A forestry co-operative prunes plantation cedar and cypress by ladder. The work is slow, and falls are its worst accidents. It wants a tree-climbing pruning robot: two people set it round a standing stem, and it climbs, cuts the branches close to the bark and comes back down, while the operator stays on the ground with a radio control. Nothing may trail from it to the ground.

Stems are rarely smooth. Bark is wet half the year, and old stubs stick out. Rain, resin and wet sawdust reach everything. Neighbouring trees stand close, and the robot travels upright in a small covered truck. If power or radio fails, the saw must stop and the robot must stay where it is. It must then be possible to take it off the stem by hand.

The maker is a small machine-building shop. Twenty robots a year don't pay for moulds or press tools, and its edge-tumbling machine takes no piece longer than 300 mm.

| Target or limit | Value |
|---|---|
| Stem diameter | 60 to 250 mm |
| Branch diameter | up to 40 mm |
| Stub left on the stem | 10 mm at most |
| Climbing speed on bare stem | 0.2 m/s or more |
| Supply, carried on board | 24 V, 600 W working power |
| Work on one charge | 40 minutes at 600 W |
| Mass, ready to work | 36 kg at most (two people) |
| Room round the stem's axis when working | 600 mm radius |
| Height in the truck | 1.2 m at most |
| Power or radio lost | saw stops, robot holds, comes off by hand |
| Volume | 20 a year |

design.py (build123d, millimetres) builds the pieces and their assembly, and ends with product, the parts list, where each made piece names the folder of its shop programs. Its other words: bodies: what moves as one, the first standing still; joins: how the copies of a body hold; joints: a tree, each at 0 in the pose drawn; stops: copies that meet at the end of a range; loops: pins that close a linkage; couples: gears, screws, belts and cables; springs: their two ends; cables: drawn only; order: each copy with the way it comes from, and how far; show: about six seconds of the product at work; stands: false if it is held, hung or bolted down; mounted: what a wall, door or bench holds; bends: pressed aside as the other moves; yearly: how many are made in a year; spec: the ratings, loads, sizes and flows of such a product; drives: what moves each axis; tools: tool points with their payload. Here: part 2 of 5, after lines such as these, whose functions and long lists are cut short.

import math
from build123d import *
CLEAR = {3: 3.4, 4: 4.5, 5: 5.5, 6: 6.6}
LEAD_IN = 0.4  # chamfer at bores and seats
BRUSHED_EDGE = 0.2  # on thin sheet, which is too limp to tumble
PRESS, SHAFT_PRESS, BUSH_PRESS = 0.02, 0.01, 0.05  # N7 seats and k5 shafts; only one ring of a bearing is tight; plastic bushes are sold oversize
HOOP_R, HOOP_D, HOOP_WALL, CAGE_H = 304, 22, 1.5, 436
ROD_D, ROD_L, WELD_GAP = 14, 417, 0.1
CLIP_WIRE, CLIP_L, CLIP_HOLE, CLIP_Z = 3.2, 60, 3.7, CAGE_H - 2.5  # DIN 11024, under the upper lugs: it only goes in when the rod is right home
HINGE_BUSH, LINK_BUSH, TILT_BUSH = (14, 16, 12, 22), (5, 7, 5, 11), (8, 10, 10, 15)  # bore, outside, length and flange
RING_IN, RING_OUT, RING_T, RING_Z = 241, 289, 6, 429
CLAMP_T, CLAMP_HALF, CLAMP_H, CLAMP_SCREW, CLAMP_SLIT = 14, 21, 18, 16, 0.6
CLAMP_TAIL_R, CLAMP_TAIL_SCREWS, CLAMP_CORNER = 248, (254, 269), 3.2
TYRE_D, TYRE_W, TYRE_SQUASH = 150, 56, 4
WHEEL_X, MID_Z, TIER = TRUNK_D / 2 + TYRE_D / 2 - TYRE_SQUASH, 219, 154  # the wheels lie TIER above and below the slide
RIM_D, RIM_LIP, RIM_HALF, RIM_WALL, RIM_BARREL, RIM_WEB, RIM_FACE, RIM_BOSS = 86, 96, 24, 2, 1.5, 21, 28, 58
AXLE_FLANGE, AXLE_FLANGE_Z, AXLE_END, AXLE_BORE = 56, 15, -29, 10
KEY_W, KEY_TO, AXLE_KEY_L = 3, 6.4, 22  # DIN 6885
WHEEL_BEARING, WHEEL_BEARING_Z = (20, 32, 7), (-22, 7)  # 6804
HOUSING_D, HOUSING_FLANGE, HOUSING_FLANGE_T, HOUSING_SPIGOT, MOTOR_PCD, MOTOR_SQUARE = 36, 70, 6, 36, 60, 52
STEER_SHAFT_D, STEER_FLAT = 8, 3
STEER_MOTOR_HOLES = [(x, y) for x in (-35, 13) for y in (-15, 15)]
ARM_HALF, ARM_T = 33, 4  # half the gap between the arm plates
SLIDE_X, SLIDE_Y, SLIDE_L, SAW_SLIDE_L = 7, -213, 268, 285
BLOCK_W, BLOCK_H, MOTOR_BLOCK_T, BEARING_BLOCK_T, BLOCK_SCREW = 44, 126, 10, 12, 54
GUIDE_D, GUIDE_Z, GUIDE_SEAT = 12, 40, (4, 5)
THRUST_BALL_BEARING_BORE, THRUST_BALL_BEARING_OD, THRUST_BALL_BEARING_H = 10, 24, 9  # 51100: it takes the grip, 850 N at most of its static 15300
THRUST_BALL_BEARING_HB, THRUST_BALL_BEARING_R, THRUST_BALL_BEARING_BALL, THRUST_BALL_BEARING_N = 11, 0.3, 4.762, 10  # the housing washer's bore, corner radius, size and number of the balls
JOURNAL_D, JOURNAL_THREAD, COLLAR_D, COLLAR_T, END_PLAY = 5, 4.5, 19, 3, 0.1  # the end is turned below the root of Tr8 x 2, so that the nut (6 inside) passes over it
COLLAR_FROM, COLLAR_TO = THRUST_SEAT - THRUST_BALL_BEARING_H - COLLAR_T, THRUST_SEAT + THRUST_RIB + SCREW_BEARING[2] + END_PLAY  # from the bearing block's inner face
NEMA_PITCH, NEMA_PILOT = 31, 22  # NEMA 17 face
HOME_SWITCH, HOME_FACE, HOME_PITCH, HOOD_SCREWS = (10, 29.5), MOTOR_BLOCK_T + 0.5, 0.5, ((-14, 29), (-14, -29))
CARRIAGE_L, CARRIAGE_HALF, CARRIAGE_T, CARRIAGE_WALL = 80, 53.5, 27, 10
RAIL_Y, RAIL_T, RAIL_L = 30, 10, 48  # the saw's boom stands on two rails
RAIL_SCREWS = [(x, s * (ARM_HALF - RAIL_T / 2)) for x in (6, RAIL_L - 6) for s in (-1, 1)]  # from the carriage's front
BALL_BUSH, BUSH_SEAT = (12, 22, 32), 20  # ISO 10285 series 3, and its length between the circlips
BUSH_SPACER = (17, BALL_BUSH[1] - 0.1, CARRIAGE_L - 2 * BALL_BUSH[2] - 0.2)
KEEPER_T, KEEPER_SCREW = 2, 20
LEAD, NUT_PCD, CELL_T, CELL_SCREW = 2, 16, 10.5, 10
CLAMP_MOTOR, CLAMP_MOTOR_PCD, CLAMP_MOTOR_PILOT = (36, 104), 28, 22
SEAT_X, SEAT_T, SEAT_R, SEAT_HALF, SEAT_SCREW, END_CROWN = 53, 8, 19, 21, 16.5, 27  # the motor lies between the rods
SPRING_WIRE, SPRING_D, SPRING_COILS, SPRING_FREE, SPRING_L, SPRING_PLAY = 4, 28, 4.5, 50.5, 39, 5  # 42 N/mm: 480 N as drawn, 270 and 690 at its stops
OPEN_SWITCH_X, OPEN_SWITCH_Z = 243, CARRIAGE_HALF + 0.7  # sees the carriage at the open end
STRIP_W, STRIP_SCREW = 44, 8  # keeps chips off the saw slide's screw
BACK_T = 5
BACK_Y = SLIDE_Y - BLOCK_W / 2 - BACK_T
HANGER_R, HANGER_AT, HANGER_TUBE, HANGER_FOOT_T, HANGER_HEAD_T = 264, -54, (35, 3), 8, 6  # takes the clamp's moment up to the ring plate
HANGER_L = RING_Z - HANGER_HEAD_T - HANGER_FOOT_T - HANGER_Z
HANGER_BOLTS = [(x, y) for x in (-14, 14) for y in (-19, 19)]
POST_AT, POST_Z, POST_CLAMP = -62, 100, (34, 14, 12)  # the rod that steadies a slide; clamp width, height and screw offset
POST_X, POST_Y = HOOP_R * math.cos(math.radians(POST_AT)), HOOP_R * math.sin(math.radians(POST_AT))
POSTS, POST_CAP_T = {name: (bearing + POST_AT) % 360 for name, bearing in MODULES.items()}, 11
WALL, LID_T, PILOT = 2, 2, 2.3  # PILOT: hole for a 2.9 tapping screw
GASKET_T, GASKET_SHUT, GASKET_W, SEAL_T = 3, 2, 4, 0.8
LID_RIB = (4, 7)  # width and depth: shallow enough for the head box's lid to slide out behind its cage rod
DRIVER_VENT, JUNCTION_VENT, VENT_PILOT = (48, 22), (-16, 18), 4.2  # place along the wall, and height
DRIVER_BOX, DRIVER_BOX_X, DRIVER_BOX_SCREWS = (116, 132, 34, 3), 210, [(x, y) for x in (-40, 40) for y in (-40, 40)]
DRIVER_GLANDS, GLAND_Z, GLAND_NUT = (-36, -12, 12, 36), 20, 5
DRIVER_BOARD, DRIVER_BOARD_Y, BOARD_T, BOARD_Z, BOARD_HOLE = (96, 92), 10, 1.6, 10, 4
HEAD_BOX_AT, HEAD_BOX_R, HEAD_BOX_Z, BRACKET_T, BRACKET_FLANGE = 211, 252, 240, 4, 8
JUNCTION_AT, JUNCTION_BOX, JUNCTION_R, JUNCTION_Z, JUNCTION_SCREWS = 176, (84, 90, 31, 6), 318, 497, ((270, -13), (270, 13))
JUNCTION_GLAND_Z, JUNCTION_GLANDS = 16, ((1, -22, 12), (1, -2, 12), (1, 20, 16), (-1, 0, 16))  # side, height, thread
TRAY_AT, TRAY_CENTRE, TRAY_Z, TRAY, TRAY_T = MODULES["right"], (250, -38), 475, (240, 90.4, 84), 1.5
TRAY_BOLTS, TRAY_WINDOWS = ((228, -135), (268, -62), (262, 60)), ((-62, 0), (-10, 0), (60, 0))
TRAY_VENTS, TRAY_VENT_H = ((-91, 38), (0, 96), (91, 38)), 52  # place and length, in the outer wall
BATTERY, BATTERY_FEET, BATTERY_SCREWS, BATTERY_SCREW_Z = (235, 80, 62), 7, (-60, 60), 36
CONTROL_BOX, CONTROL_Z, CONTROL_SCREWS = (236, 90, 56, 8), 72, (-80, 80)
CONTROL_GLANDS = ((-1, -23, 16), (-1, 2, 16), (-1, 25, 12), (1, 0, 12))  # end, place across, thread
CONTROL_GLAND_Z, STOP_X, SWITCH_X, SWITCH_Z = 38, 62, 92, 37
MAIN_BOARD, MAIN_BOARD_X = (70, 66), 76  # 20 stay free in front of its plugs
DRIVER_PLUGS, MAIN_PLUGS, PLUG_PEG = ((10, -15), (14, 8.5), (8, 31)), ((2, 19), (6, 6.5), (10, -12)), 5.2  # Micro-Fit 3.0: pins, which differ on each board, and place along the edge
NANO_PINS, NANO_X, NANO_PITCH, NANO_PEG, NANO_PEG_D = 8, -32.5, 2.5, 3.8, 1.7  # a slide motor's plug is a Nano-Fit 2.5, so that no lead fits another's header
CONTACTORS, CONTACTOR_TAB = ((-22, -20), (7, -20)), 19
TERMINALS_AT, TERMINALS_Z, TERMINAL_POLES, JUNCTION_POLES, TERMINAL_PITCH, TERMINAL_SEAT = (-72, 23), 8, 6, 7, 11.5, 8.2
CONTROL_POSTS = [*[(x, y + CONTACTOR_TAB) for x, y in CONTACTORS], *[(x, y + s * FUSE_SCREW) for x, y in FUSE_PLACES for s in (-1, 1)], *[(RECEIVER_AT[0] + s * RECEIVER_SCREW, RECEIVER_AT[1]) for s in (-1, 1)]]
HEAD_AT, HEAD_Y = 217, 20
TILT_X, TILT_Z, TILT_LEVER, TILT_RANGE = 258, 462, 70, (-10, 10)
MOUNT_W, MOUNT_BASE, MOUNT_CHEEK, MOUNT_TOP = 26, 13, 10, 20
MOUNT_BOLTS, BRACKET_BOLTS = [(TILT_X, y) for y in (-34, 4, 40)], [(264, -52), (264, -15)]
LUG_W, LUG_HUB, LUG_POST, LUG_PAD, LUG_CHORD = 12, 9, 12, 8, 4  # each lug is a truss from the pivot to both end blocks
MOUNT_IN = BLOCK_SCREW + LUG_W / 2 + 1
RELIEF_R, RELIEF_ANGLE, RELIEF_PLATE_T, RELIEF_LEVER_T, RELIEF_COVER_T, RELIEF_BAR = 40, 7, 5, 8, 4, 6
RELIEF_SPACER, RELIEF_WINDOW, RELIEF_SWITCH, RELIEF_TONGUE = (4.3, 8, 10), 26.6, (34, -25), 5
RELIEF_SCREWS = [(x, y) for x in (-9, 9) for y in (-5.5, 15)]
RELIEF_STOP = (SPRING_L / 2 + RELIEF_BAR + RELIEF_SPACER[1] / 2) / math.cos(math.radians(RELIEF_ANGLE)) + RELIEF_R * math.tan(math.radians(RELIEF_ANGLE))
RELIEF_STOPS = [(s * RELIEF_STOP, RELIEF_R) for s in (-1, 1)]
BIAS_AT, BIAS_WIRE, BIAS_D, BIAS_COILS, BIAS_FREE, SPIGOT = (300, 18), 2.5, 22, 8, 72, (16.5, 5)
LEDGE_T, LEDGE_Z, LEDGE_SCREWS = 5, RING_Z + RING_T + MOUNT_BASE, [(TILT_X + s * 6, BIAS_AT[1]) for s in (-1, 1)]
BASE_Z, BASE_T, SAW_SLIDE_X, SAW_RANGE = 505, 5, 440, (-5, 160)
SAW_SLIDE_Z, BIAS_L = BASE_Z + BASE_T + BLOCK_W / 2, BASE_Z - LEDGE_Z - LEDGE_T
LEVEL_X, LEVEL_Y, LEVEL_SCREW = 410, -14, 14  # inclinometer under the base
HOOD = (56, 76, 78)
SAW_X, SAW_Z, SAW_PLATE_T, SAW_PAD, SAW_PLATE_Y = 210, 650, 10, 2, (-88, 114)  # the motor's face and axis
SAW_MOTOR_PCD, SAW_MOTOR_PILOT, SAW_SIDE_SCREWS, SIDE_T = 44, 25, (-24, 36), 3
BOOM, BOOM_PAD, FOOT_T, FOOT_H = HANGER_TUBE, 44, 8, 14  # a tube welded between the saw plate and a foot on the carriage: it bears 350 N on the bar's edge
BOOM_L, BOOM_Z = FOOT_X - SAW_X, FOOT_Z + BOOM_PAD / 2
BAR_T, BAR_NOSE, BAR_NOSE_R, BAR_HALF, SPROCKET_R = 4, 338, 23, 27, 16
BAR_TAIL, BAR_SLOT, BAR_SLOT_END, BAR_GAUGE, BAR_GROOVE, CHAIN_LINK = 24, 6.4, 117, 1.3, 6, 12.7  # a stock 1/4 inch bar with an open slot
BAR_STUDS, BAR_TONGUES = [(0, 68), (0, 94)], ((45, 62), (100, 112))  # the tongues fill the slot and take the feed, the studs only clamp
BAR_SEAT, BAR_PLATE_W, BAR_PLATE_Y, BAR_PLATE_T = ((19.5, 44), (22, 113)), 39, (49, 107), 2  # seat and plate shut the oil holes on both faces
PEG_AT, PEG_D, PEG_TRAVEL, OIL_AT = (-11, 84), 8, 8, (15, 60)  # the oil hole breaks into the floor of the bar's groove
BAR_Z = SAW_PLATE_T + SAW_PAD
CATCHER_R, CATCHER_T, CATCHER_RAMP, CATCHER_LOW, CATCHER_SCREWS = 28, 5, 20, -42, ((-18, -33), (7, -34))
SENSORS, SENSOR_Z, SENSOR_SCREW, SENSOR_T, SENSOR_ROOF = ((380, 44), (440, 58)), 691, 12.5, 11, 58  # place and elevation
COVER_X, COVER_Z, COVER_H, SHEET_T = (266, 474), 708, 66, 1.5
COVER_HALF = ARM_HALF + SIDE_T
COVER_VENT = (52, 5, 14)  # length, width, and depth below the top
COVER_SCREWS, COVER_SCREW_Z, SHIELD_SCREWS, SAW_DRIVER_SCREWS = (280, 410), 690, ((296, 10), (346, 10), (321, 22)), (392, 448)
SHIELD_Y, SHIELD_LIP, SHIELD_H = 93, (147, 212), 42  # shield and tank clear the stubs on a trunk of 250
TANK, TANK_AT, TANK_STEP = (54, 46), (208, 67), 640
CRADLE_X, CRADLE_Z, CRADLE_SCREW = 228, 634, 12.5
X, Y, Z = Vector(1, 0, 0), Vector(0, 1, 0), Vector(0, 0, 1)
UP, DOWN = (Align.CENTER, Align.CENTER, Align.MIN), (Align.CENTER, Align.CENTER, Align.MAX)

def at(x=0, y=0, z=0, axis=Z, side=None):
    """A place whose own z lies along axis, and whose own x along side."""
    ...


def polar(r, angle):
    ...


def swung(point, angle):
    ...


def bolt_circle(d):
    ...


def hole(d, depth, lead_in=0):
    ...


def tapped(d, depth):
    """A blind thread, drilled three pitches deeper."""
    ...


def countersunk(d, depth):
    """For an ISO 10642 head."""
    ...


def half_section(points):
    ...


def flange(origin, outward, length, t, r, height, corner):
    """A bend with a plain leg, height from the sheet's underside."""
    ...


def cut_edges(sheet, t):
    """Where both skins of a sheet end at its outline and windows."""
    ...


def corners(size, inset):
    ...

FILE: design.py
def make_bush_keeper():
    """Shuts the ball bushes in at an end of the carriage."""
    with BuildPart() as keeper:
        with BuildSketch():
            RectangleRounded(2 * CARRIAGE_HALF - 2, CARRIAGE_T, 5)
            Circle(10.75, mode=Mode.SUBTRACT)
            with Locations((-GUIDE_Z, 0), (GUIDE_Z, 0)):
                Circle(BUSH_SPACER[0] / 2, mode=Mode.SUBTRACT)
        extrude(amount=KEEPER_T)
        with Locations((-KEEPER_SCREW, 0, KEEPER_T), (KEEPER_SCREW, 0, KEEPER_T)):
            countersunk(3, KEEPER_T)
    return keeper.part


def strip_screws():
    return [(x, s * STRIP_SCREW) for x in (MOTOR_BLOCK_T / 2, SAW_SLIDE_L - BEARING_BLOCK_T / 2) for s in (-1, 1)]


def make_chip_strip():
    """From the saw slide's motor end; it lies on both end blocks, between the carriage's rails."""
    with BuildPart() as strip:
        with BuildSketch():
            RectangleRounded(SAW_SLIDE_L, STRIP_W, 2, align=(Align.MIN, Align.CENTER))
            with Locations(*strip_screws()):
                Circle(CLEAR[3] / 2, mode=Mode.SUBTRACT)
        extrude(amount=SHEET_T)
        chamfer(cut_edges(strip, SHEET_T), BRUSHED_EDGE)
    return strip.part


def block_screws(length):
    return [(x, s * BLOCK_SCREW) for x in (MOTOR_BLOCK_T / 2, length - BEARING_BLOCK_T / 2) for s in (-1, 1)]


def seat_screws():
    return [(SEAT_X + SEAT_T / 2, s * SEAT_SCREW) for s in (-1, 1)]


def make_slide_back():
    """From the slide's inner end on the screw's plane; y points down."""
    half, post, low, reach = BLOCK_H / 2, POST_X - SLIDE_X, MID_Z - POST_Z, POST_CLAMP[0] / 2 + 1
    with BuildPart() as back:
        with BuildSketch() as plan:
            Polygon((-2, half), (-2, -half), (SLIDE_L, -half), (SLIDE_L, half), (post + reach + 12, half), (post + reach, low + 9), (post - reach, low + 9), (post - reach - 6, half), align=None)
            fillet(plan.vertices(), 4)
            for x, y, length, width in ((30, 0, 40, 96), (110, 0, 92, 96), (203, 0, 66, 96), (post, 82, 16, 40)):
                with Locations((x, y)):
                    RectangleRounded(length, width, 7, mode=Mode.SUBTRACT)
        extrude(amount=BACK_T)
        for d, screws in ((5, block_screws(SLIDE_L)), (4, seat_screws())):
            with Locations(*[at(x, y, 0, -Z) for x, y in screws]):
                countersunk(d, BACK_T)
        with Locations(*[(DRIVER_BOX_X - SLIDE_X + x, y, BACK_T) for x, y in DRIVER_BOX_SCREWS]):
            hole(4, BACK_T)
        with Locations((post, low, BACK_T)):
            hole(CLEAR[5], BACK_T)
    return back.part


def foot_screws():
    return [(x, 0) for x, _ in block_screws(SLIDE_L)[::2]]


def make_hanger_foot():
    """From the slide's inner end; it lies on both end blocks, and roofs the screw."""
    (x, y), half = polar(HANGER_R, HANGER_AT), BLOCK_W / 2
    x, y = x - SLIDE_X, y - SLIDE_Y
    with BuildPart() as foot:
        with BuildSketch() as plan:
            side = [(-1, 7), (x - 18, half), (x + 18, half), (SLIDE_L, 8)]
            Polygon(*[(a, -b) for a, b in side], *reversed(side), align=None)
            fillet(plan.vertices(), 3)
            with Locations((x, y)):
                Circle(8, mode=Mode.SUBTRACT)  # drains the tube
            with Locations(*foot_screws(), (OPEN_SWITCH_X, 0)):
                Circle(CLEAR[5] / 2, mode=Mode.SUBTRACT)
        extrude(amount=HANGER_FOOT_T)
    return foot.part


def make_hanger_tube():
    d, wall = HANGER_TUBE
    with BuildPart() as tube:
        Cylinder(d / 2, HANGER_L, align=UP)
        Cylinder(d / 2 - wall, HANGER_L, align=UP, mode=Mode.SUBTRACT)
    return tube.part


def make_hanger_head():
    with BuildPart() as head:
        with BuildSketch():
            RectangleRounded(42, 50, 6)
            Circle(12, mode=Mode.SUBTRACT)
        extrude(amount=HANGER_HEAD_T)
        with Locations(*[(*p, HANGER_HEAD_T) for p in HANGER_BOLTS]):
            hole(5, HANGER_HEAD_T)
    return head.part


def post_half(depth):
    """About the rod, which lies along z."""
    width, height, _ = POST_CLAMP
    with BuildPart() as half:
        with BuildSketch(Plane.XY.offset(-height / 2)) as plan:
            with Locations((0, CLAMP_SLIT / 2)):
                Rectangle(width, depth - CLAMP_SLIT / 2, align=(Align.CENTER, Align.MIN))
            fillet(plan.vertices().group_by(Axis.Y)[-1], 1.2)
            Circle(ROD_D / 2 + 0.08, mode=Mode.SUBTRACT)
        extrude(amount=height)
    return half.part


def make_post_saddle():
    depth = BACK_Y - POST_Y
    with BuildPart() as saddle:
        add(post_half(depth))
        with Locations(*[at(s * POST_CLAMP[2], CLAMP_SLIT / 2, axis=-Y) for s in (-1, 1)]):
            tapped(4, 11)
        with Locations(at(0, depth, axis=Y)):
            tapped(5, 13)
    return saddle.part


def make_post_cap():
    with BuildPart() as cap:
        add(post_half(POST_CAP_T))
        with Locations(*[at(s * POST_CLAMP[2], POST_CAP_T, axis=Y) for s in (-1, 1)]):
            hole(CLEAR[4], POST_CAP_T)
    return cap.part


# ---------------------------------------------------------------- boxes and boards

def lid_screws(size, inset=6):
    """At the corners, and in the middle of sides over 150 long."""
    return corners(size, inset) + [(0, s * (size[1] / 2 - inset)) for s in (-1, 1) if size[0] > 150]


def box_room(size, wall):
    with BuildSketch() as room:
        RectangleRounded(size[0] - 2 * wall, size[1] - 2 * wall, 1)
        with Locations(*lid_screws(size, 3)):
            RectangleRounded(15, 15, 4, mode=Mode.SUBTRACT)  # posts for the lid's screws
    return room.sketch


def open_box(size):
    """Its floor's underside lies on z = 0."""
    length, width, depth, radius = size
    with BuildPart() as box:
        with BuildSketch():
            RectangleRounded(length, width, radius)
        extrude(amount=depth)
        extrude(Pos(0, 0, WALL) * box_room(size, WALL), amount=depth - 2 * WALL, mode=Mode.SUBTRACT)
        extrude(Pos(0, 0, depth - WALL) * box_room(size, GASKET_W), amount=WALL, mode=Mode.SUBTRACT)  # a land for the gasket
        with Locations(*[(*p, depth) for p in lid_screws(size)]):
            hole(PILOT, 12)
    return box.part


def gasket(size):
    with BuildPart() as seal:
        with BuildSketch():
            RectangleRounded(size[0], size[1], size[3])
            add(box_room(size, GASKET_W), mode=Mode.SUBTRACT)
            with Locations(*lid_screws(size)):
                Circle(2.9, mode=Mode.SUBTRACT)
        extrude(amount=GASKET_T)
    return seal.part


def lid(size):
    with BuildPart() as cover:
        with BuildSketch():
            RectangleRounded(size[0], size[1], size[3])
        extrude(amount=LID_T)
        fillet(cover.edges().group_by(Axis.Z)[-1], 1)
        with BuildSketch():  # a rib keeps it from bowing off the gasket
            for inset, mode in ((11, Mode.ADD), (11 + LID_RIB[0], Mode.SUBTRACT)):
                RectangleRounded(size[0] - 2 * inset, size[1] - 2 * inset, 16 - inset, mode=mode)
        extrude(amount=-LID_RIB[1])
        with Locations(*lid_screws(size)):
            Cylinder(2.8, GASKET_SHUT, align=DOWN)  # stops the squeeze
        with Locations(*[(*p, LID_T) for p in lid_screws(size)]):
            hole(CLEAR[3], LID_T + GASKET_SHUT)
    return cover.part


def posts(points, top):
    with Locations(*[(*p, WALL) for p in points]):
        Cylinder(3.75, top - WALL, align=UP)
    with Locations(*[(*p, top) for p in points]):
        hole(PILOT, top - 1.5)


def gland_holes(places):
    for place, thread in places:
        with Locations(place):
            hole(thread + 0.4, WALL)


def vent_boss(place):
    with Locations(place):
        Cylinder(5, 3 * WALL, align=DOWN)
        hole(VENT_PILOT, 3 * WALL)


def driver_vent():
    return at(DRIVER_BOX[0] / 2, *DRIVER_VENT, X)


def junction_vent():
    return at(JUNCTION_VENT[0], -JUNCTION_BOX[1] / 2, JUNCTION_VENT[1], -Y)


def terminal_posts(poles, x=0, y=0, turn=0):
    return [(x + a, y + b) for a, b in (polar(s * (poles / 2 - 1) * TERMINAL_PITCH, turn) for s in (-1, 1))]


def board_holes(size, x=0, y=0):
    return [(x + a, y + b) for a, b in corners(size, BOARD_HOLE)]


def driver_glands():
    return [(at(x, -DRIVER_BOX[1] / 2, GLAND_Z, -Y), 12) for x in DRIVER_GLANDS]


def junction_glands():
    return [(at(s * JUNCTION_BOX[0] / 2, y, JUNCTION_GLAND_Z, X * s), thread) for s, y, thread in JUNCTION_GLANDS]


def control_glands():
    return [(at(s * CONTROL_BOX[0] / 2, y, CONTROL_GLAND_Z, X * s), thread) for s, y, thread in CONTROL_GLANDS]


def make_driver_box():
    with BuildPart() as box:
        add(open_box(DRIVER_BOX))
        posts(board_holes(DRIVER_BOARD, y=DRIVER_BOARD_Y), BOARD_Z)
        gland_holes(driver_glands())
        vent_boss(driver_vent())
        with Locations(*[(*p, 3) for p in DRIVER_BOX_SCREWS]):
            Cylinder(5, 2, align=DOWN)
            hole(CLEAR[4], 3)
    return box.part


def make_driver_lid():
    return lid(DRIVER_BOX)


def make_driver_gasket():
    return gasket(DRIVER_BOX)


def plug_pegs(plugs):
    """Where the pegs of Micro-Fit 3.0 headers lie along a board's edge."""
    return [place + s * (0.75 * pins - 3.65) for pins, place in plugs for s in ((-1, 1) if pins > 6 else (0,))]


def bare_board(size, pegs, nano_pegs=()):
    with BuildPart() as board:
        with BuildSketch():
            Rectangle(*size)
            with Locations(*board_holes(size)):
                Circle(1.6, mode=Mode.SUBTRACT)
            with Locations(*pegs):
                Circle(1.5, mode=Mode.SUBTRACT)
            for peg in nano_pegs:
                with Locations(peg):
                    Circle(NANO_PEG_D / 2, mode=Mode.SUBTRACT)
        extrude(amount=BOARD_T)
    return board.part


def make_driver_board():
    edge, span = -DRIVER_BOARD[1] / 2, (NANO_PINS / 2 - 1) * NANO_PITCH
    return bare_board(DRIVER_BOARD, [(x, edge + PLUG_PEG) for x in plug_pegs(DRIVER_PLUGS)], [(NANO_X + s * span / 2, edge + NANO_PEG) for s in (-1, 1)])


def make_main_board():
    return bare_board(MAIN_BOARD, [(PLUG_PEG - MAIN_BOARD[0] / 2, y) for y in plug_pegs(MAIN_PLUGS)])


def bracket_bolts():
    """The two bolts that go through the ring plate into the head's mount, in the bracket's own plan."""
    return [(y, x - HEAD_BOX_R) for x, y in (swung((x, y + HEAD_Y), HEAD_AT - HEAD_BOX_AT) for x, y in BRACKET_BOLTS)]


def make_box_bracket():
    """The head's driver box lies on z = 0; y is up."""
    top = RING_Z - HEAD_BOX_Z
    with BuildPart() as bracket:
        with BuildSketch() as plan:
            Polygon((-50, -50), (50, -50), (50, top - 30), (42, top), (-16, top), (-16, top - 18), (-50, top - 40), align=None)
            fillet([v for v in plan.vertices() if v.Y < top - 1], 6)
            RectangleRounded(56, 56, 8, mode=Mode.SUBTRACT)
        extrude(amount=-BRACKET_T)
        with Locations((13, top, 0)):
            Box(58, BRACKET_FLANGE, 24, align=(Align.CENTER, Align.MAX, Align.MIN))
        with BuildSketch(Plane.YZ.offset(11)):  # rib
            Polygon((top - BRACKET_FLANGE, 0), (top - BRACKET_FLANGE, 22), (DRIVER_BOX[1] / 2 + 4, 3), (DRIVER_BOX[1] / 2 + 4, 0), align=None)
        extrude(amount=6)
        with Locations(*DRIVER_BOX_SCREWS):
            hole(5, BRACKET_T)  # for M4 inserts
        with Locations(*[at(x, top, z, Y) for x, z in bracket_bolts()]):
            hole(CLEAR[5], BRACKET_FLANGE)
    return bracket.part


def make_junction_box():
    """Its back lies on z = 0; y is up, and the foot reaches over the hoop to the ring plate."""
    ring, bridge, inner = RING_Z + RING_T - JUNCTION_Z, CAGE_H + HOOP_D / 2 + 3 - JUNCTION_Z, 258 - JUNCTION_R
    with BuildPart() as box:
        add(open_box(JUNCTION_BOX))
        with BuildSketch(Plane.YZ.offset(-22)):
            Polygon((ring, inner), (bridge + 9, inner), (bridge + 9, -20), (bridge + 30, 0), (bridge, 0), (bridge, inner + 24), (ring, inner + 24), align=None)
        extrude(amount=44)
        with Locations(*[at(y, bridge + 9, x - JUNCTION_R, Y) for x, y in JUNCTION_SCREWS]):
            hole(CLEAR[4], 30)
        posts(terminal_posts(JUNCTION_POLES, turn=90), TERMINALS_Z)
        gland_holes(junction_glands())
        vent_boss(junction_vent())
    return box.part


def make_junction_lid():
    return lid(JUNCTION_BOX)


def make_junction_gasket():
    return gasket(JUNCTION_BOX)


def make_control_box():
    width = CONTROL_BOX[1]
    with BuildPart() as box:
        add(open_box(CONTROL_BOX))
        posts(board_holes(MAIN_BOARD, x=MAIN_BOARD_X), BOARD_Z)
        posts(CONTROL_POSTS, BOARD_Z)
        posts(terminal_posts(TERMINAL_POLES, *TERMINALS_AT), TERMINALS_Z)
        with Locations(*[(*p, WALL) for p in CONTACTORS]):
            Box(16, 16, BOARD_Z - WALL, align=UP)
        gland_holes(control_glands())
        with Locations(*[at(x, s * width / 2, 4, Y * s) for x in CONTROL_SCREWS for s in (-1, 1)]):
            Box(8, 7, 10.5, align=DOWN)
            hole(PILOT, 9)
        with Locations(at(STOP_X, width / 2, SWITCH_Z, Y)):
            hole(16.2, WALL)
        with Locations(at(SWITCH_X, width / 2, SWITCH_Z, Y)):
            hole(12.2, WALL)
    return box.part


def make_control_lid():
    return lid(CONTROL_BOX)


def make_control_gasket():
    return gasket(CONTROL_BOX)


def tray_bolts():
    return [(TRAY_CENTRE[1] - y, x - TRAY_CENTRE[0]) for x, y in TRAY_BOLTS]


def make_battery_tray():
    """x runs clockwise round the cage, y outward."""
    length, width, height = TRAY
    t, line = TRAY_T, width / 2 - TRAY_T
    with BuildPart() as tray:
        Box(length, 2 * line, t, align=UP)
        for s in (-1, 1):
            flange((0, s * line), Y * s, length, t, t, height, 8)
        with BuildSketch():  # the floor drains between the battery's runners
            with Locations(*TRAY_WINDOWS):
                RectangleRounded(44, 50, 8)
        extrude(amount=t, mode=Mode.SUBTRACT)
        with BuildSketch(Plane.XZ.offset(-width / 2)):
            for x, vent in TRAY_VENTS:
                with Locations((x, BATTERY_SCREW_Z + 4)):
                    RectangleRounded(vent, TRAY_VENT_H, 8)
        extrude(amount=-t, mode=Mode.SUBTRACT)
        with Locations(*[(*p, t) for p in tray_bolts()]):
            hole(CLEAR[5], t)
        with Locations(*[at(x, s * (width / 2 + t), CONTROL_Z + 4, Y * s) for x in CONTROL_SCREWS for s in (-1, 1)]):
            hole(CLEAR[3], t)
        with Locations(*[at(x, width / 2 + t, BATTERY_SCREW_Z, Y) for x in BATTERY_SCREWS]):
            hole(CLEAR[5], t)
        chamfer(cut_edges(tray, t), BRUSHED_EDGE)
    return tray.part


# ---------------------------------------------------------------- cutting head

def make_head_mount():
    """From the tilt axis, which lies along x; y is up and z outward."""
    low, outer = RING_Z + RING_T - TILT_Z, MOUNT_IN + MOUNT_CHEEK
    with BuildPart() as mount:
        with BuildSketch(Plane.XY.offset(-MOUNT_W / 2)) as side:
            edge = [(outer, low), (outer, MOUNT_TOP), (MOUNT_IN, MOUNT_TOP), (MOUNT_IN, low + MOUNT_BASE)]
            Polygon(*edge, *[(-x, y) for x, y in reversed(edge)], align=None)
            fillet([v for v in side.vertices() if abs(v.Y - low - MOUNT_BASE) < 0.01], 6.2)
            fillet([v for v in side.vertices() if v.Y > 0], 2)
        extrude(amount=MOUNT_W)
        with Locations(at(-outer, axis=-X), at(outer, axis=X)):
            hole(TILT_BUSH[1], MOUNT_CHEEK)  # H7 for the bushes
        with Locations(*[at(outer, y, z, X) for z, y in RELIEF_SCREWS]):
            hole(4, MOUNT_CHEEK)
        with Locations(*[at(y, low, x - TILT_X, -Y) for x, y in MOUNT_BOLTS + BRACKET_BOLTS]):
            hole(5, MOUNT_BASE)
        with Locations(*[at(y, low, x - TILT_X, -Y) for x, y in LEDGE_SCREWS]):
            hole(4, MOUNT_BASE)
    return mount.part


def make_pivot_lug():
    """From the tilt axis, which lies along z; y is up and x points to the trunk."""
    top, tail = BASE_Z - TILT_Z, TILT_X - SAW_SLIDE_X
    rear, front = [tail + x for x, _ in block_screws(SAW_SLIDE_L)[::2]]
    under, pad = top - LUG_PAD, LUG_W / 2 + 1
    with BuildPart() as lug:
        with BuildSketch(Plane.XY.offset(-LUG_W / 2)) as side:
            Polygon((rear - pad, top), (rear - pad, under), (rear + pad + 1, under), (-LUG_POST / 2, -LUG_HUB), (LUG_POST / 2, -LUG_HUB), (front - pad - 1, under), (front + pad, under), (front + pad, top), align=None)
            fillet([v for v in side.vertices() if rear < v.X < front], 6.2)
            for s, end in ((-1, rear + pad + 1), (1, front - pad - 1)):
                post, roof = s * LUG_POST / 2, top - LUG_CHORD
                slope = (under + LUG_HUB) / abs(end - post)
                low = LUG_CHORD * math.hypot(1, slope) - LUG_HUB
                with BuildSketch(mode=Mode.PRIVATE) as window:
                    Polygon(*[(post, low), (post + s * (roof - low) / slope, roof), (post, roof)][::s], align=None)
                    fillet(window.vertices(), CLAMP_CORNER)
                add(window.sketch, mode=Mode.SUBTRACT)
        extrude(amount=LUG_W)
        with Locations((0, 0, LUG_W / 2)):
            hole(6, LUG_W)
        with Locations(at(0, top, axis=Y)):
            tapped(5, 13)
        with Locations(at(rear, under, axis=-Y), at(front, under, axis=-Y)):
            countersunk(5, LUG_PAD)
    return lug.part


def relief_frame(foot):
    """The outline round the relief spring's window and both stops; foot closes it below, from left to right."""
    side, shoulder, top = RELIEF_STOP + 5.5, SPRING_L / 2 + RELIEF_BAR, RELIEF_WINDOW / 2 + 5
    edge = [(shoulder, RELIEF_R - top), (side, RELIEF_R - 4), (side, RELIEF_R + 4), (shoulder, RELIEF_R + top)]
    with BuildSketch() as frame:
        Polygon(*foot, *edge, *[(-x, y) for x, y in reversed(edge)], align=None)
        fillet(frame.vertices(), 4)
        with Locations((0, RELIEF_R)):
            Rectangle(SPRING_L, RELIEF_WINDOW, mode=Mode.SUBTRACT)
    return frame.sketch


def make_relief_plate():
    """From the tilt axis; y is up, x points to the trunk, and z = 0 lies on the mount's cheek."""
    (x, y), half = polar(*RELIEF_SWITCH), MOUNT_W / 2 + 2
    with BuildPart() as plate:
        extrude(relief_frame([(-half, 12), (-half, -12), (half, -12), (x - 4, y - 6), (x + 6, y - 6), (x + 6, y + 5), (half, 2), (half, 12)]), amount=RELIEF_PLATE_T)
        with Locations((0, 0, RELIEF_PLATE_T)):
            hole(TILT_BUSH[0] + 0.5, RELIEF_PLATE_T)
            with Locations(*RELIEF_SCREWS):
                countersunk(4, RELIEF_PLATE_T)
            with Locations(*RELIEF_STOPS):
                hole(4, RELIEF_PLATE_T)
            with Locations((x, y)):
                hole(5, RELIEF_PLATE_T)  # M5 x 0.5 for the switch
    return plate.part


def make_relief_cover():
    with BuildPart() as cover:
        extrude(relief_frame([]), amount=RELIEF_COVER_T)
        with Locations(*[(*p, RELIEF_COVER_T) for p in RELIEF_STOPS]):
            hole(CLEAR[4], RELIEF_COVER_T)
    return cover.part


def make_relief_lever():
    half = SPRING_L / 2 + RELIEF_BAR
    with BuildPart() as lever:
        with BuildSketch() as side:
            edge = [(6, -LUG_HUB), (10, 4), (half, RELIEF_R - 21), (half, RELIEF_R + 21), (5, TILT_LEVER + 7)]
            Polygon(*edge, *[(-x, y) for x, y in reversed(edge)], align=None)
            fillet(side.vertices(), 5)
            Rectangle(RELIEF_SWITCH[0] + 4, RELIEF_TONGUE, rotation=RELIEF_SWITCH[1], align=(Align.MIN, Align.CENTER))
            with Locations((0, RELIEF_R)):
                RectangleRounded(SPRING_L, SPRING_D + 6, 1, mode=Mode.SUBTRACT)
        extrude(amount=RELIEF_LEVER_T)
        with Locations((0, 0, RELIEF_LEVER_T)):
            hole(TILT_BUSH[1], RELIEF_LEVER_T)  # H7 for the bush
            with Locations((0, TILT_LEVER)):
                hole(5, RELIEF_LEVER_T)
    return lever.part


def make_bias_spring():
    with BuildPart() as spring:
        Cylinder(BIAS_D / 2, BIAS_L, align=UP)
        Cylinder(BIAS_D / 2 - BIAS_WIRE, BIAS_L, align=UP, mode=Mode.SUBTRACT)
    return spring.part


def make_spring_ledge():
    """From the bias spring's axis; x points outward."""
    reach = BIAS_AT[0] - TILT_X + MOUNT_W / 2
    with BuildPart() as ledge:
        with BuildSketch() as plan:
            Rectangle(reach, BIAS_D, align=(Align.MAX, Align.CENTER))
            fillet(plan.vertices().group_by(Axis.X)[0], 3)
            Circle(BIAS_D / 2)
        extrude(amount=LEDGE_T)
        with Locations(*[(x - BIAS_AT[0], 0, LEDGE_T) for x, _ in LEDGE_SCREWS]):
            hole(CLEAR[4], LEDGE_T)
        with Locations(at(axis=-Z)):
            countersunk(4, LEDGE_T)
    return ledge.part


def make_spring_spigot():
    d, height = SPIGOT
    with BuildPart() as spigot:
        Cylinder(d / 2, height, align=UP)
        chamfer(spigot.edges().group_by(Axis.Z)[-1], 1)
        with Locations((0, 0, height)):
            hole(4, height)
    return spigot.part

def make_slide_base():
    """From the slide motor's face toward the trunk."""
    pivot = SAW_SLIDE_X - TILT_X
    with BuildPart() as base:
        with BuildSketch():
            with Locations((-2, 0)):
                RectangleRounded(SAW_SLIDE_L + 3, BLOCK_H, 3, align=(Align.MIN, Align.CENTER))
            with Locations((38, -41), (38, 41)):
                SlotOverall(40, 14, mode=Mode.SUBTRACT)
            with Locations((98, 16), (98, 34)):
                SlotOverall(56, 8, mode=Mode.SUBTRACT)
            with Locations((98, -26)):
                RectangleRounded(60, 44, 8, mode=Mode.SUBTRACT)
            for start, end in ((152, 206), (216, 270)):
                with Locations((start, 0)):
                    RectangleRounded(end - start, 2 * BLOCK_SCREW - LUG_W, 8, align=(Align.MIN, Align.CENTER), mode=Mode.SUBTRACT)
        extrude(amount=BASE_T)
        with Locations((0, 0, BASE_T)):
            with Locations(*block_screws(SAW_SLIDE_L), (pivot, -BLOCK_SCREW), (pivot, BLOCK_SCREW)):
                hole(CLEAR[5], BASE_T)
            with Locations(*[(SAW_SLIDE_X - LEVEL_X, s * LEVEL_SCREW - LEVEL_Y) for s in (-1, 1)]):
                hole(CLEAR[4], BASE_T)
            with Locations((SAW_SLIDE_X - BIAS_AT[0], -BIAS_AT[1])):
                countersunk(4, BASE_T)
    return base.part


def make_motor_hood():
    """Open on z = 0, about the slide motor; y is up."""
    depth, width, height = HOOD
    with BuildPart() as hood:
        with BuildSketch():
            RectangleRounded(width, height, 5)
        extrude(amount=depth)
        fillet(hood.edges().group_by(Axis.Z)[-1], 3)
        with BuildSketch():
            RectangleRounded(width - 2 * WALL, height - 2 * WALL, 3)
            with Locations(*[(math.copysign(width / 2 - 5, z), y) for y, z in HOOD_SCREWS]):
                RectangleRounded(18, 10, 3, mode=Mode.SUBTRACT)
        extrude(amount=depth - WALL, mode=Mode.SUBTRACT)
        with Locations((0, -BLOCK_W / 2 - BASE_T / 2, 0)):
            Box(width, BASE_T + 0.6, 2.3, align=UP, mode=Mode.SUBTRACT)  # over the base's edge
        with Locations(*[at(z, y, 0, -Z) for y, z in HOOD_SCREWS]):
            hole(PILOT, 11)
        with BuildSketch(Plane((0, -height / 2, 30), x_dir=X, z_dir=Y)):
            RectangleRounded(38, 40, 6)  # open below, for the leads and for air
        extrude(amount=WALL, mode=Mode.SUBTRACT)
    return hood.part


def sensor_screws():
    """As x and height in the head."""
    return [(x + a, SENSOR_Z + b) for x, rise in SENSORS for a, b in (polar(s * SENSOR_SCREW, 90 - rise) for s in (-1, 1))]


def make_side_plate():
    """It carries the cover, and the tank or the sensors. x outward and y up, from the saw motor's axis at its face."""
    top, low, far = COVER_Z - SAW_Z - 4, CRADLE_Z - SAW_Z - 18, SENSORS[1][0] - SAW_X + 16
    with BuildPart() as plate:
        with BuildSketch() as plan:
            Polygon((-SAW_PLATE_T, low), (30, low), (30, 10), (44, top - 30), (far, top - 26), (far, top), (-SAW_PLATE_T, top), align=None)
            fillet(plan.vertices(), 4)
        extrude(amount=SIDE_T)
        with Locations(*[(-SAW_PLATE_T / 2, y, SIDE_T) for y in SAW_SIDE_SCREWS]):
            hole(CLEAR[5], SIDE_T)
        with Locations((-SAW_X, -SAW_Z, SIDE_T)):
            with Locations(*[(CRADLE_X, CRADLE_Z + s * CRADLE_SCREW) for s in (-1, 1)], *[(x, COVER_SCREW_Z) for x in COVER_SCREWS], *sensor_screws()):
                hole(3, SIDE_T)
    return plate.part


def make_saw_boom():
    d, wall = BOOM
    with BuildPart() as tube:
        Cylinder(d / 2, BOOM_L, align=UP)
        Cylinder(d / 2 - wall, BOOM_L, align=UP, mode=Mode.SUBTRACT)
    return tube.part


def make_boom_foot():
    """It stands on the carriage's rails at z = 0; the boom is welded to x = 0."""
    sill = FOOT_T + 5
    with BuildPart() as foot:
        with BuildSketch():
            RectangleRounded(RAIL_L, 2 * ARM_HALF, 2, align=(Align.MIN, Align.CENTER))
            with Locations((sill, 0)):
                RectangleRounded(RAIL_L, 2 * (ARM_HALF - RAIL_T), 8, align=(Align.MIN, Align.CENTER), mode=Mode.SUBTRACT)
        extrude(amount=FOOT_H)
        Box(FOOT_T, BOOM_PAD, BOOM_PAD, align=(Align.MIN, Align.CENTER, Align.MIN))
        with Locations(*[(*p, FOOT_H) for p in RAIL_SCREWS]):
            hole(CLEAR[5], FOOT_H)
        with Locations(at(0, 0, BOOM_PAD / 2, -X)):
            hole(16, FOOT_T)  # vents the boom
    return foot.part


def make_saw_plate():
    """The saw motor's face lies on z = 0; z points to the trunk, y is up."""
    (low, top), waist, neck = SAW_PLATE_Y, SAW_SIDE_SCREWS[1] + 7, BAR_SEAT[1][0] + 1
    with BuildPart() as plate:
        with BuildSketch() as plan:
            edge = [(BOOM_PAD / 2, low), (BOOM_PAD / 2, CATCHER_LOW - 16), (ARM_HALF, CATCHER_LOW), (ARM_HALF, waist), (neck, waist + 10), (neck, top)]
            Polygon(*edge, *[(-x, y) for x, y in reversed(edge)], align=None)
            fillet([v for v in plan.vertices() if v.Y < top - 1], 8)
            fillet(plan.vertices().group_by(Axis.Y)[-1], 3)
        extrude(amount=SAW_PLATE_T)
        with BuildSketch(Plane.XY.offset(SAW_PLATE_T)) as seat:
            Polygon(*BAR_SEAT, *[(-x, y) for x, y in reversed(BAR_SEAT)], align=None)
            fillet(seat.vertices(), 3)
        extrude(amount=SAW_PAD)
        with BuildSketch(Plane.XY.offset(BAR_Z)):
            for start, end in BAR_TONGUES:
                with Locations((0, (start + end) / 2)):
                    RectangleRounded(BAR_SLOT - 0.1, end - start, 1.5)
        extrude(amount=BAR_T - 0.5)
        for spot, width, depth in ((PEG_AT, PEG_D + 0.2, BAR_Z), (OIL_AT, 6, 1.5)):  # the shallow slot feeds the bar's oil hole at any tension
            with BuildSketch(Plane.XY.offset(BAR_Z)):
                with Locations(spot):
                    SlotCenterToCenter(PEG_TRAVEL, width, rotation=90)
            extrude(amount=-depth, mode=Mode.SUBTRACT)
        with Locations((0, 0, SAW_PLATE_T)):
            hole(SAW_MOTOR_PILOT + 0.1, SAW_PLATE_T)
            with Locations(*bolt_circle(SAW_MOTOR_PCD)):
                countersunk(4, SAW_PLATE_T)
            with Locations(*CATCHER_SCREWS):
                hole(4, SAW_PLATE_T)
            with Locations((0, BOOM_Z - SAW_Z)):
                hole(BOOM[0] - 2 * BOOM[1] - 1, SAW_PLATE_T)  # drains the boom
        with Locations((0, 0, BAR_Z)):
            with Locations(OIL_AT):
                hole(5, BAR_Z)
            with Locations(*BAR_STUDS):
                hole(CLEAR[6], BAR_Z)
        with Locations(at(PEG_AT[0], top, SAW_PLATE_T / 2, Y)):
            hole(CLEAR[4], top - PEG_AT[1])
        with Locations(*[at(s * ARM_HALF, y, SAW_PLATE_T / 2, X * s) for y in SAW_SIDE_SCREWS for s in (-1, 1)]):
            tapped(5, 11)
    return plate.part


def make_bar_plate():
    """It lies on the bar at z = 0; y is up from the saw motor's axis."""
    low, top = BAR_PLATE_Y
    with BuildPart() as plate:
        with BuildSketch():
            with Locations((0, low)):
                RectangleRounded(BAR_PLATE_W, top - low, 4, align=(Align.CENTER, Align.MIN))
        extrude(amount=BAR_PLATE_T)
        with Locations(*[(*p, BAR_PLATE_T) for p in BAR_STUDS]):
            hole(6, BAR_PLATE_T)  # for flush clinch studs
    return plate.part


def make_chain_catcher():
    """Under the sprocket and behind the cut; it lies on the saw plate at z = 0, and its leading end is ramped."""
    low, trail, top = CATCHER_LOW, -26, -14
    with BuildPart() as catcher:
        with BuildSketch() as plan:
            Polygon((trail, low), (ARM_HALF, low), (ARM_HALF, top), (trail, top), align=None)
            Circle(CATCHER_R, mode=Mode.SUBTRACT)
            fillet([v for v in plan.vertices() if v.Y < top - 10], 3)
        extrude(amount=CATCHER_T)
        ramp = half_section([(ARM_HALF - CATCHER_RAMP, CATCHER_T), (ARM_HALF, 1), (ARM_HALF, CATCHER_T)])
        extrude(ramp, amount=low, both=True, mode=Mode.SUBTRACT)
        with Locations(*[(*p, CATCHER_T) for p in CATCHER_SCREWS]):
            countersunk(4, CATCHER_T)
    return catcher.part


def make_sensor_hood():
    """From a bark sensor's seat; the beam leaves toward -x, under a roof that overhangs the whole window."""
    half, rear = SENSOR_SCREW + 4, 5
    with BuildPart() as hood:
        with BuildSketch(Plane.XY.offset(SENSOR_T)) as side:
            Polygon((-20, -half), (rear, -half), (rear, half + WALL), (-SENSOR_ROOF, half + WALL), (-SENSOR_ROOF, half - 6), align=None)
            fillet([v for v in side.vertices() if v.Y < half], 3)
        extrude(amount=WALL)
        with Locations((rear, half, 0)):
            Box(rear + SENSOR_ROOF, WALL, SENSOR_T, align=(Align.MAX, Align.MIN, Align.MIN))
        with Locations(*[(0, s * SENSOR_SCREW, SENSOR_T + WALL) for s in (-1, 1)]):
            hole(CLEAR[3], WALL)
    return hood.part


def tension_peg_profile():
    r, e = PEG_D / 2, LEAD_IN
    return [(0, 0), (r - e, 0), (r, e), (r, BAR_Z - 0.5), (2.4, BAR_Z - 0.5), (2.4, BAR_Z + 3.5 - e), (2.4 - e, BAR_Z + 3.5), (0, BAR_Z + 3.5)]


def make_tension_peg():
    with BuildPart() as peg:
        revolve(half_section(tension_peg_profile()), Axis.Z)
        with Locations(at(0, PEG_D / 2, SAW_PLATE_T / 2, Y)):
            hole(4, PEG_D)
    return peg.part


def make_saw_cover():
    """Upside down: its top lies on z = 0, from its open end outward."""
    t, length = SHEET_T, COVER_X[1] - COVER_X[0]
    line, end = COVER_HALF - t, length - 2 * t
    with BuildPart() as cover:
        with BuildSketch():
            Rectangle(end - 3, 2 * line, align=(Align.MIN, Align.CENTER))
            Rectangle(end, 2 * line - 6, align=(Align.MIN, Align.CENTER))
        extrude(amount=t)
        for s in (-1, 1):
            flange(((end - 3) / 2, s * line), Y * s, end - 3, t, t, COVER_H, 2)
        flange((end, 0), X, 2 * line - 6, t, t, COVER_H, 2)
        with Locations(*[at(x - COVER_X[0], s * (COVER_HALF + t), COVER_Z - COVER_SCREW_Z, Y * s) for x in COVER_SCREWS for s in (-1, 1)]):
            hole(CLEAR[3], t)
        with Locations(*[at(x - COVER_X[0], COVER_HALF + t, COVER_Z - z, Y) for x, z in sensor_screws()]):
            hole(CLEAR[3], t)
        with BuildSketch(Plane.YZ.offset(length)):
            with Locations((0, COVER_VENT[2])):
                SlotOverall(*COVER_VENT[:2])  # lets the driver's warm air out
        extrude(amount=-t, mode=Mode.SUBTRACT)
        with Locations(*[(x - COVER_X[0], -y, t) for x, y in SHIELD_SCREWS]):
            hole(CLEAR[4], t)
        with Locations(*[(x - COVER_X[0], 0, t) for x in SAW_DRIVER_SCREWS]):
            hole(CLEAR[3], t)
    return cover.part


def make_shield():
    """Upside down: its top lies on z = 0, with x from the trunk's axis."""
    t, (a, b) = SHEET_T, SHIELD_LIP
    line = 2 * t - SHIELD_Y
    with BuildPart() as shield:
        with BuildSketch() as plan:
            Polygon((a, line), (b, line), (b, line + 2), (367, -28), (367, 0), (SAW_X + 16, 0), (SAW_X + 6, -38), (192, -40), (a, -86), align=None)
            fillet([v for v in plan.vertices() if v.Y > line + 5], 4)
            with Locations((TANK_AT[0], -TANK_AT[1] + 3)):
                Circle(13, mode=Mode.SUBTRACT)  # the oil tank's filler
        extrude(amount=t)
        flange(((a + b) / 2, line), -Y, b - a, t, t, SHIELD_H, 2)
        with Locations(*[(x, -y, t) for x, y in SHIELD_SCREWS]):
            hole(CLEAR[4], t)
        chamfer(cut_edges(shield, t), BRUSHED_EDGE)
    return shield.part


def make_tank_cradle():
    """From the middle of the tank's step."""
    pad, mid = COVER_HALF - TANK_AT[1], CRADLE_Z - TANK_STEP
    with BuildPart() as cradle:
        with BuildSketch():
            RectangleRounded(TANK[0] + 3, TANK[1] + 3, 9)
            with Locations((CRADLE_X - TANK_AT[0] + 4, pad)):
                Rectangle(26, -pad - 12, align=(Align.CENTER, Align.MIN))
            RectangleRounded(TANK[0] - 3.4, TANK[1] - 3.4, 6, mode=Mode.SUBTRACT)
        extrude(amount=-12)
        with Locations((CRADLE_X - TANK_AT[0] + 4, pad, mid)):
            Box(26, 5, 36, align=(Align.CENTER, Align.MIN, Align.CENTER))
        with Locations(*[at(CRADLE_X - TANK_AT[0], pad + 5, mid + s * CRADLE_SCREW, Y) for s in (-1, 1)]):
            hole(CLEAR[3], 5)
    return cradle.part


# ---------------------------------------------------------------- bought parts

def hex_socket(across, top, depth):
    with BuildSketch(Plane.XY.offset(top)) as hexagon:
        RegularPolygon(across / 2, 6, major_radius=False)
    extrude(hexagon.sketch, amount=-depth, mode=Mode.SUBTRACT)


def make_screw(standard, d, length):
    r, key = d / 2, {3: 2, 4: 2.5, 5: 3, 6: 4}[d]
    shank = [(0, -length), (0.39 * d, -length), (r, 0.12 * d - length)]
    if standard == "ISO4762":
        head, top, key = {3: 2.75, 4: 3.5, 5: 4.25, 6: 5}[d], d, {3: 2.5, 4: 3, 5: 4, 6: 5}[d]
        shape = [(r, 0), (head, 0), (head, 0.9 * d), (head - 0.1 * d, d)]
    elif standard == "ISO7380":
        head, top = {3: 2.85, 4: 3.8, 5: 4.75, 6: 5.25}[d], 0.55 * d
        shape = [(r, 0), (head, 0), (head, 0.15 * top), (0.9 * head, 0.4 * top), (0.4 * head, top)]
    else:  # ISO10642
        top, shape = 0, [(r, -0.62 * d), (1.12 * d, 0)]
    with BuildPart() as screw:
        revolve(half_section([*shank, *shape, (0, top)]), Axis.Z)
        hex_socket(key, top, 0.42 * d)
    return screw.part


def make_tapping_screw(length):
    with BuildPart() as screw:
        revolve(half_section([(0, -length), (0.3, -length), (1.45, 2.3 - length), (1.45, 0), (2.75, 0), (2.75, 1.4), (1.8, 2.4), (0, 2.4)]), Axis.Z)
        with Locations((0, 0, 2.4)):
            for angle in (0, 90):
                Box(2.8, 0.7, 1.3, rotation=(0, 0, angle), align=DOWN, mode=Mode.SUBTRACT)
    return screw.part


def make_lock_nut(d):
    across, hexagon, height = {4: (7, 3.2, 5), 5: (8, 4.7, 6.2), 6: (10, 5.2, 7)}[d]
    with BuildPart() as nut:
        with BuildSketch():
            RegularPolygon(across / 2, 6, major_radius=False)
        extrude(amount=hexagon)
        with Locations((0, 0, hexagon)):
            Cone(0.47 * across, 0.4 * across, height - hexagon, align=UP)
        Cylinder(d / 2, height, align=UP, mode=Mode.SUBTRACT)
    return nut.part


def make_thin_nut():
    with BuildPart() as nut:
        with BuildSketch():
            RegularPolygon(4, 6, major_radius=False)
            Circle(2.5, mode=Mode.SUBTRACT)
        extrude(amount=2.5)
    return nut.part


def make_stud(d, length):
    with BuildPart() as stud:
        Cylinder(d / 2, length, align=UP)
        chamfer(stud.edges().group_by(Axis.Z)[-1], 0.1 * d)
    return stud.part


def make_insert():
    with BuildPart() as insert:
        Cylinder(2.5, 4, align=DOWN)
        hole(4, 4)
    return insert.part


def make_sleeve(bore, outside, length):
    with BuildPart() as sleeve:
        Cylinder(outside / 2, length, align=UP)
        Cylinder(bore / 2, length, align=UP, mode=Mode.SUBTRACT)
    return sleeve.part


def make_shoulder_screw(d, length, thread, head, height, neck, reach):
    with BuildPart() as screw:
        revolve(half_section([(0, -reach), (thread / 2 - 0.4, -reach), (thread / 2, 0.4 - reach), (thread / 2, -neck), (0.38 * thread, -neck), (0.38 * thread, 0), (d / 2 - 0.01, 0), (d / 2 - 0.01, length),
                              (head / 2, length), (head / 2, length + height - 0.4), (head / 2 - 0.4, length + height), (0, length + height)]), Axis.Z)
        hex_socket(d / 2, length + height, height / 2)
    return screw.part


def make_inner_ring(size):
    return make_sleeve(size[0], size[0] + 0.32 * (size[1] - size[0]), size[2])


def make_outer_ring(size):
    """With its seals."""
    bore, outside, width = size
    lip, seal, r = (bore + 0.335 * (outside - bore)) / 2, (outside - 0.36 * (outside - bore)) / 2, outside / 2
    with BuildPart() as ring:
        revolve(half_section([(lip, 0.3), (seal, 0.3), (seal, 0), (r, 0), (r, width), (seal, width), (seal, width - 0.3), (lip, width - 0.3)]), Axis.Z)
    return ring.part


def make_circlip(groove, t, width, lug, gap):
    r = groove / 2
    with BuildPart() as ring:
        with BuildSketch():
            with Locations((0, 0.2 * width)):
                Circle(r + 0.8 * width)
            with Locations((0, -0.6 * r)):
                Rectangle(3 * gap, r + lug, align=(Align.CENTER, Align.MAX))
            Circle(r + lug, mode=Mode.INTERSECT)
            Circle(r, mode=Mode.SUBTRACT)
            Rectangle(gap, r + 2 * lug, align=(Align.CENTER, Align.MAX), mode=Mode.SUBTRACT)
            with Locations(*[(s * gap, -math.sqrt((r + lug / 2) ** 2 - gap**2)) for s in (-1, 1)]):
                Circle(0.25 * lug, mode=Mode.SUBTRACT)
        extrude(amount=t)
    return ring.part


def make_flanged_bush(bore, outside, length, flange_d):
    r = (outside + BUSH_PRESS) / 2
    with BuildPart() as bush:
        revolve(half_section([(bore / 2, 1 - length), (r - 0.4, 1 - length), (r, 1.7 - length), (r, 0), (flange_d / 2, 0), (flange_d / 2, 1), (bore / 2, 1)]), Axis.Z)
    return bush.part


def make_ball_bush():
    bore, outside, length = BALL_BUSH
    with BuildPart() as bush:
        add(make_sleeve(bore, outside, length))
        for z in (4.7, length - 6):
            revolve(half_section([(10.5, z), (12, z), (12, z + 1.3), (10.5, z + 1.3)]), Axis.Z, mode=Mode.SUBTRACT)
    return bush.part


def guide_length(slide):
    return slide - MOTOR_BLOCK_T - BEARING_BLOCK_T + sum(GUIDE_SEAT)


def make_guide_rod(slide):
    length = guide_length(slide)
    with BuildPart() as rod:
        Cylinder(GUIDE_D / 2 - 0.01, length, align=UP)
        chamfer(rod.edges().filter_by(GeomType.CIRCLE), 0.5)
        with Locations(at(axis=-Z), at(z=length)):
            hole(5, 13)
    return rod.part


def make_gland(thread):
    # The bore is drawn wide open; its rubber insert closes on the cable (M12: 3 to 6.5, M16: 5 to 10)
    across, top, bore = {12: (15, 22, 6.5), 16: (19, 25, 10)}[thread]
    cap = across / 2 + 0.85
    with BuildPart() as gland:
        revolve(half_section([(bore / 2, -8), (thread / 2, -8), (thread / 2, 0), (0.4 * across, 0), (0.4 * across, 5.5), (cap, 5.5), (cap, top - 6), (0.4 * across, top), (bore / 2, top)]), Axis.Z)
        with BuildSketch():
            RegularPolygon(across / 2, 6, major_radius=False)
            Circle(bore / 2, mode=Mode.SUBTRACT)
        extrude(amount=3.5)
    return gland.part


def make_gland_nut(thread):
    with BuildPart() as nut:
        with BuildSketch():
            RegularPolygon({12: 17, 16: 22}[thread] / 2, 6, major_radius=False, rotation=30)
            Circle(thread / 2, mode=Mode.SUBTRACT)
        extrude(amount=GLAND_NUT)
    return nut.part


def make_star_knob():
    with BuildPart() as knob:
        Cylinder(7, 12, align=UP)
        with BuildSketch(Plane.XY.offset(10)) as star:
            Circle(16)
            with PolarLocations(18.5, 7):
                Circle(5, mode=Mode.SUBTRACT)
            fillet(star.vertices(), 1.5)
        extrude(amount=10)
        Cylinder(3, 12, align=DOWN)
    return knob.part


def make_r_clip():
    """Its straight leg lies along x, through a pin that stands on the origin."""
    grip, loop, bend, y = (ROD_D + CLIP_WIRE) / 2 + 0.05, 2.4 * CLIP_WIRE, 2 * CLIP_WIRE, 3.2 * CLIP_WIRE
    x = math.sqrt((grip + bend) ** 2 - y**2)
    heel = -x - math.sqrt((bend + loop) ** 2 - (y - loop) ** 2)
    f, g, tip = loop / (loop + bend), grip / (grip + bend), CLIP_L + heel - loop - CLIP_WIRE / 2
    with BuildPart() as clip:
        with BuildLine() as wire:
            leg = Line((tip, 0), (heel, 0))
            for end in ((heel + f * (-x - heel), loop + f * (y - loop)), (-g * x, g * y), (g * x, g * y), (x + 0.77 * bend, y - 0.64 * bend)):
                leg = TangentArc(leg @ 1, end, tangent=leg % 1)
        with BuildSketch(Plane((tip, 0, 0), z_dir=-X)):
            Circle(CLIP_WIRE / 2)
        sweep(path=wire.line)
    return clip.part


def make_tyre():
    r, seat, half, bead = TYRE_D / 2, RIM_D / 2 + 0.03, TYRE_W / 2, RIM_HALF - RIM_WALL
    with BuildPart() as tyre:
        with BuildSketch(Plane.XZ):
            with BuildLine():
                Polyline((RIM_LIP / 2 + 0.5, bead), (seat, bead), (seat, -bead), (RIM_LIP / 2 + 0.5, -bead))
                for s in (-1, 1):
                    ThreePointArc((RIM_LIP / 2 + 0.5, s * bead), (58, s * half), (r - 5, s * 22))
                ThreePointArc((r - 5, -22), (r, 0), (r - 5, 22))
            make_face()
            for z, floor in ((5, r - 2.5), (14, r - 4.2)):
                with Locations((floor, -z), (floor, z)):
                    Rectangle(6, 2.4, align=(Align.MIN, Align.CENTER), mode=Mode.SUBTRACT)
        revolve(axis=Axis.Z)
    return tyre.part


def motor_flange():
    """52 square, with a pilot of 32; its face lies on z = 0."""
    with BuildPart() as plate:
        with BuildSketch():
            RectangleRounded(MOTOR_SQUARE, MOTOR_SQUARE, 4)
            with Locations(*bolt_circle(MOTOR_PCD)):
                Circle(CLEAR[4] / 2, mode=Mode.SUBTRACT)
        extrude(amount=-5)
        Cylinder(WHEEL_BEARING[1] / 2 - 0.03, 3, align=UP)
    return plate.part


def shaft_room():
    with Locations((0, 0, 3)):
        hole(AXLE_BORE + 0.1, 12)
    with Locations((0, 0, -5.95)):
        hole(16.1, 4.1)


def make_wheel_motor():
    with BuildPart() as motor:
        add(motor_flange())
        revolve(half_section([(0, -5), (24, -5), (24, -38), (23.5, -38), (23.5, -39), (24, -39), (24, -82), (0, -82)]), Axis.Z)
        shaft_room()
    return motor.part


def make_wheel_brake():
    with BuildPart() as brake:
        revolve(half_section([(0, -82), (24.5, -82), (24.5, -84), (23, -84), (23, -113), (21, -115), (0, -115)]), Axis.Z)
    return brake.part


def make_keyed_shaft():
    with BuildPart() as shaft:
        with Locations((0, 0, -10)):
            Cylinder(AXLE_BORE / 2 - 0.01, 40, align=UP)
            Cylinder(8, 4, align=UP)  # the collar behind the unit's own bearing
        chamfer(shaft.edges().group_by(Axis.Z)[-1], 0.5)
        with BuildSketch(Plane.YZ):
            with Locations((0, 20)):
                SlotOverall(18, KEY_W - 0.02, rotation=90)
        extrude(amount=KEY_TO - 0.2)
    return shaft.part


def make_encoder():
    with BuildPart() as encoder:
        add(motor_flange())
        Cylinder(11, 17, align=DOWN)
        with BuildSketch(Plane.XY.offset(-17)):
            RectangleRounded(30, 30, 3)
        extrude(amount=-28)
        with Locations((0, 0, -45)):
            Cylinder(7, 14, align=DOWN)
        shaft_room()
    return encoder.part


def make_steering_motor():
    with BuildPart() as motor:
        with BuildSketch():
            with Locations((-11, 0)):
                RectangleRounded(58, 40, 3)
        extrude(amount=-33)
        Cylinder(6.5, 1, align=UP)
        with Locations(at(-40, 0, -16.5, X)):
            Cylinder(15.75, 52, align=DOWN)
            Cylinder(14, 66, align=DOWN)  # encoder cap
        with Locations((0, 0, 1)):
            hole(8.1, 30)
        with Locations(*STEER_MOTOR_HOLES):
            hole(4, 6)
    return motor.part


def make_steering_shaft():
    with BuildPart() as shaft:
        with Locations((0, 0, 15)):
            Cylinder(STEER_SHAFT_D / 2 - 0.005, 43, align=DOWN)
            chamfer(shaft.edges().filter_by(GeomType.CIRCLE), 0.4)
        with Locations((-STEER_FLAT, 0, 3)):
            Box(2, STEER_SHAFT_D, 12, align=(Align.MAX, Align.CENTER, Align.MIN), mode=Mode.SUBTRACT)
    return shaft.part


def make_stepper():
    with BuildPart() as motor:
        Box(42.3, 42.3, 48, align=DOWN)
        chamfer(motor.edges().filter_by(Axis.Z), 4.5)
        Cylinder(NEMA_PILOT / 2, 2, align=UP)
        with Locations((0, 0, 2)):
            hole(8.2, 9)
        with GridLocations(NEMA_PITCH, NEMA_PITCH, 2, 2):
            hole(3, 4.5)
        with Locations((0, -21.15, -42.6)):
            Box(16, 12, 5, mode=Mode.SUBTRACT)  # socket for the leads' plug
    return motor.part


def make_clamp_motor():
    d, length = CLAMP_MOTOR
    r, gearbox, can = d / 2, 33, 90
    with BuildPart() as motor:
        revolve(half_section([(4.1, 2.5), (CLAMP_MOTOR_PILOT / 2, 2.5), (CLAMP_MOTOR_PILOT / 2, 0), (r, 0), (r, -gearbox), (r - 0.1, -gearbox), (r - 0.1, -can), (r - 2, -can), (r - 2, -length), (0, -length), (0, -7), (4.1, -7)]), Axis.Z)
        with Locations(*bolt_circle(CLAMP_MOTOR_PCD)):
            hole(3, 7)
    return motor.part


def screw_stations(slide):
    """From the motor's face: where the Tr8 thread ends, and where the M5 begins and ends."""
    block = slide - BEARING_BLOCK_T
    return block + COLLAR_FROM, block + COLLAR_TO, block + COLLAR_TO + JOURNAL_THREAD


def make_lead_screw(slide):
    shoulder, neck, tip = screw_stations(slide)
    r, journal = JOURNAL_D / 2, JOURNAL_D / 2 - 0.01
    with BuildPart() as screw:
        revolve(half_section([(0, -6.8), (4, -6.8), (4, shoulder), (journal, shoulder), (journal, neck), (r, neck), (r, tip - 0.5), (r - 0.5, tip), (0, tip)]), Axis.Z)
    return screw.part


def make_lead_nut():
    with BuildPart() as nut:
        revolve(half_section([(4.05, -10), (5.1, -10), (5.1, 0), (11, 0), (11, 3.5), (5.1, 3.5), (5.1, 5), (4.05, 5)]), Axis.Z)
        with Locations(*[(*p, 3.5) for p in bolt_circle(NUT_PCD)]):
            hole(3.5, 3.5)
    return nut.part


def make_load_cell():
    with BuildPart() as cell:
        add(make_sleeve(10.4, 26, CELL_T))
        with Locations(*[(*p, CELL_T) for p in bolt_circle(NUT_PCD)]):
            hole(3, 5.5)
        with Locations(*[at(0, s * CELL_SCREW, 0, -Z) for s in (-1, 1)]):
            hole(3, 7)
    return cell.part


def thrust_ball_bearing_helper(bore, outside):
    with BuildPart() as washer:
        Cylinder(outside / 2, (THRUST_BALL_BEARING_H - 0.55 * THRUST_BALL_BEARING_BALL) / 2, align=(Align.CENTER, Align.CENTER, Align.MIN))
        Cylinder(bore / 2, THRUST_BALL_BEARING_H, mode=Mode.SUBTRACT)
        fillet(washer.edges().filter_by(GeomType.CIRCLE).group_by(Axis.Z)[0], THRUST_BALL_BEARING_R)
        with Locations((0, 0, THRUST_BALL_BEARING_H / 2 + 0.02 * THRUST_BALL_BEARING_BALL - 0.02)):
            Torus((THRUST_BALL_BEARING_BORE + THRUST_BALL_BEARING_OD) / 4, 0.52 * THRUST_BALL_BEARING_BALL, mode=Mode.SUBTRACT)  # the groove that the balls run in
    return washer.part


def make_thrust_ball_bearing_housing_washer():
    return thrust_ball_bearing_helper(THRUST_BALL_BEARING_HB, THRUST_BALL_BEARING_OD)
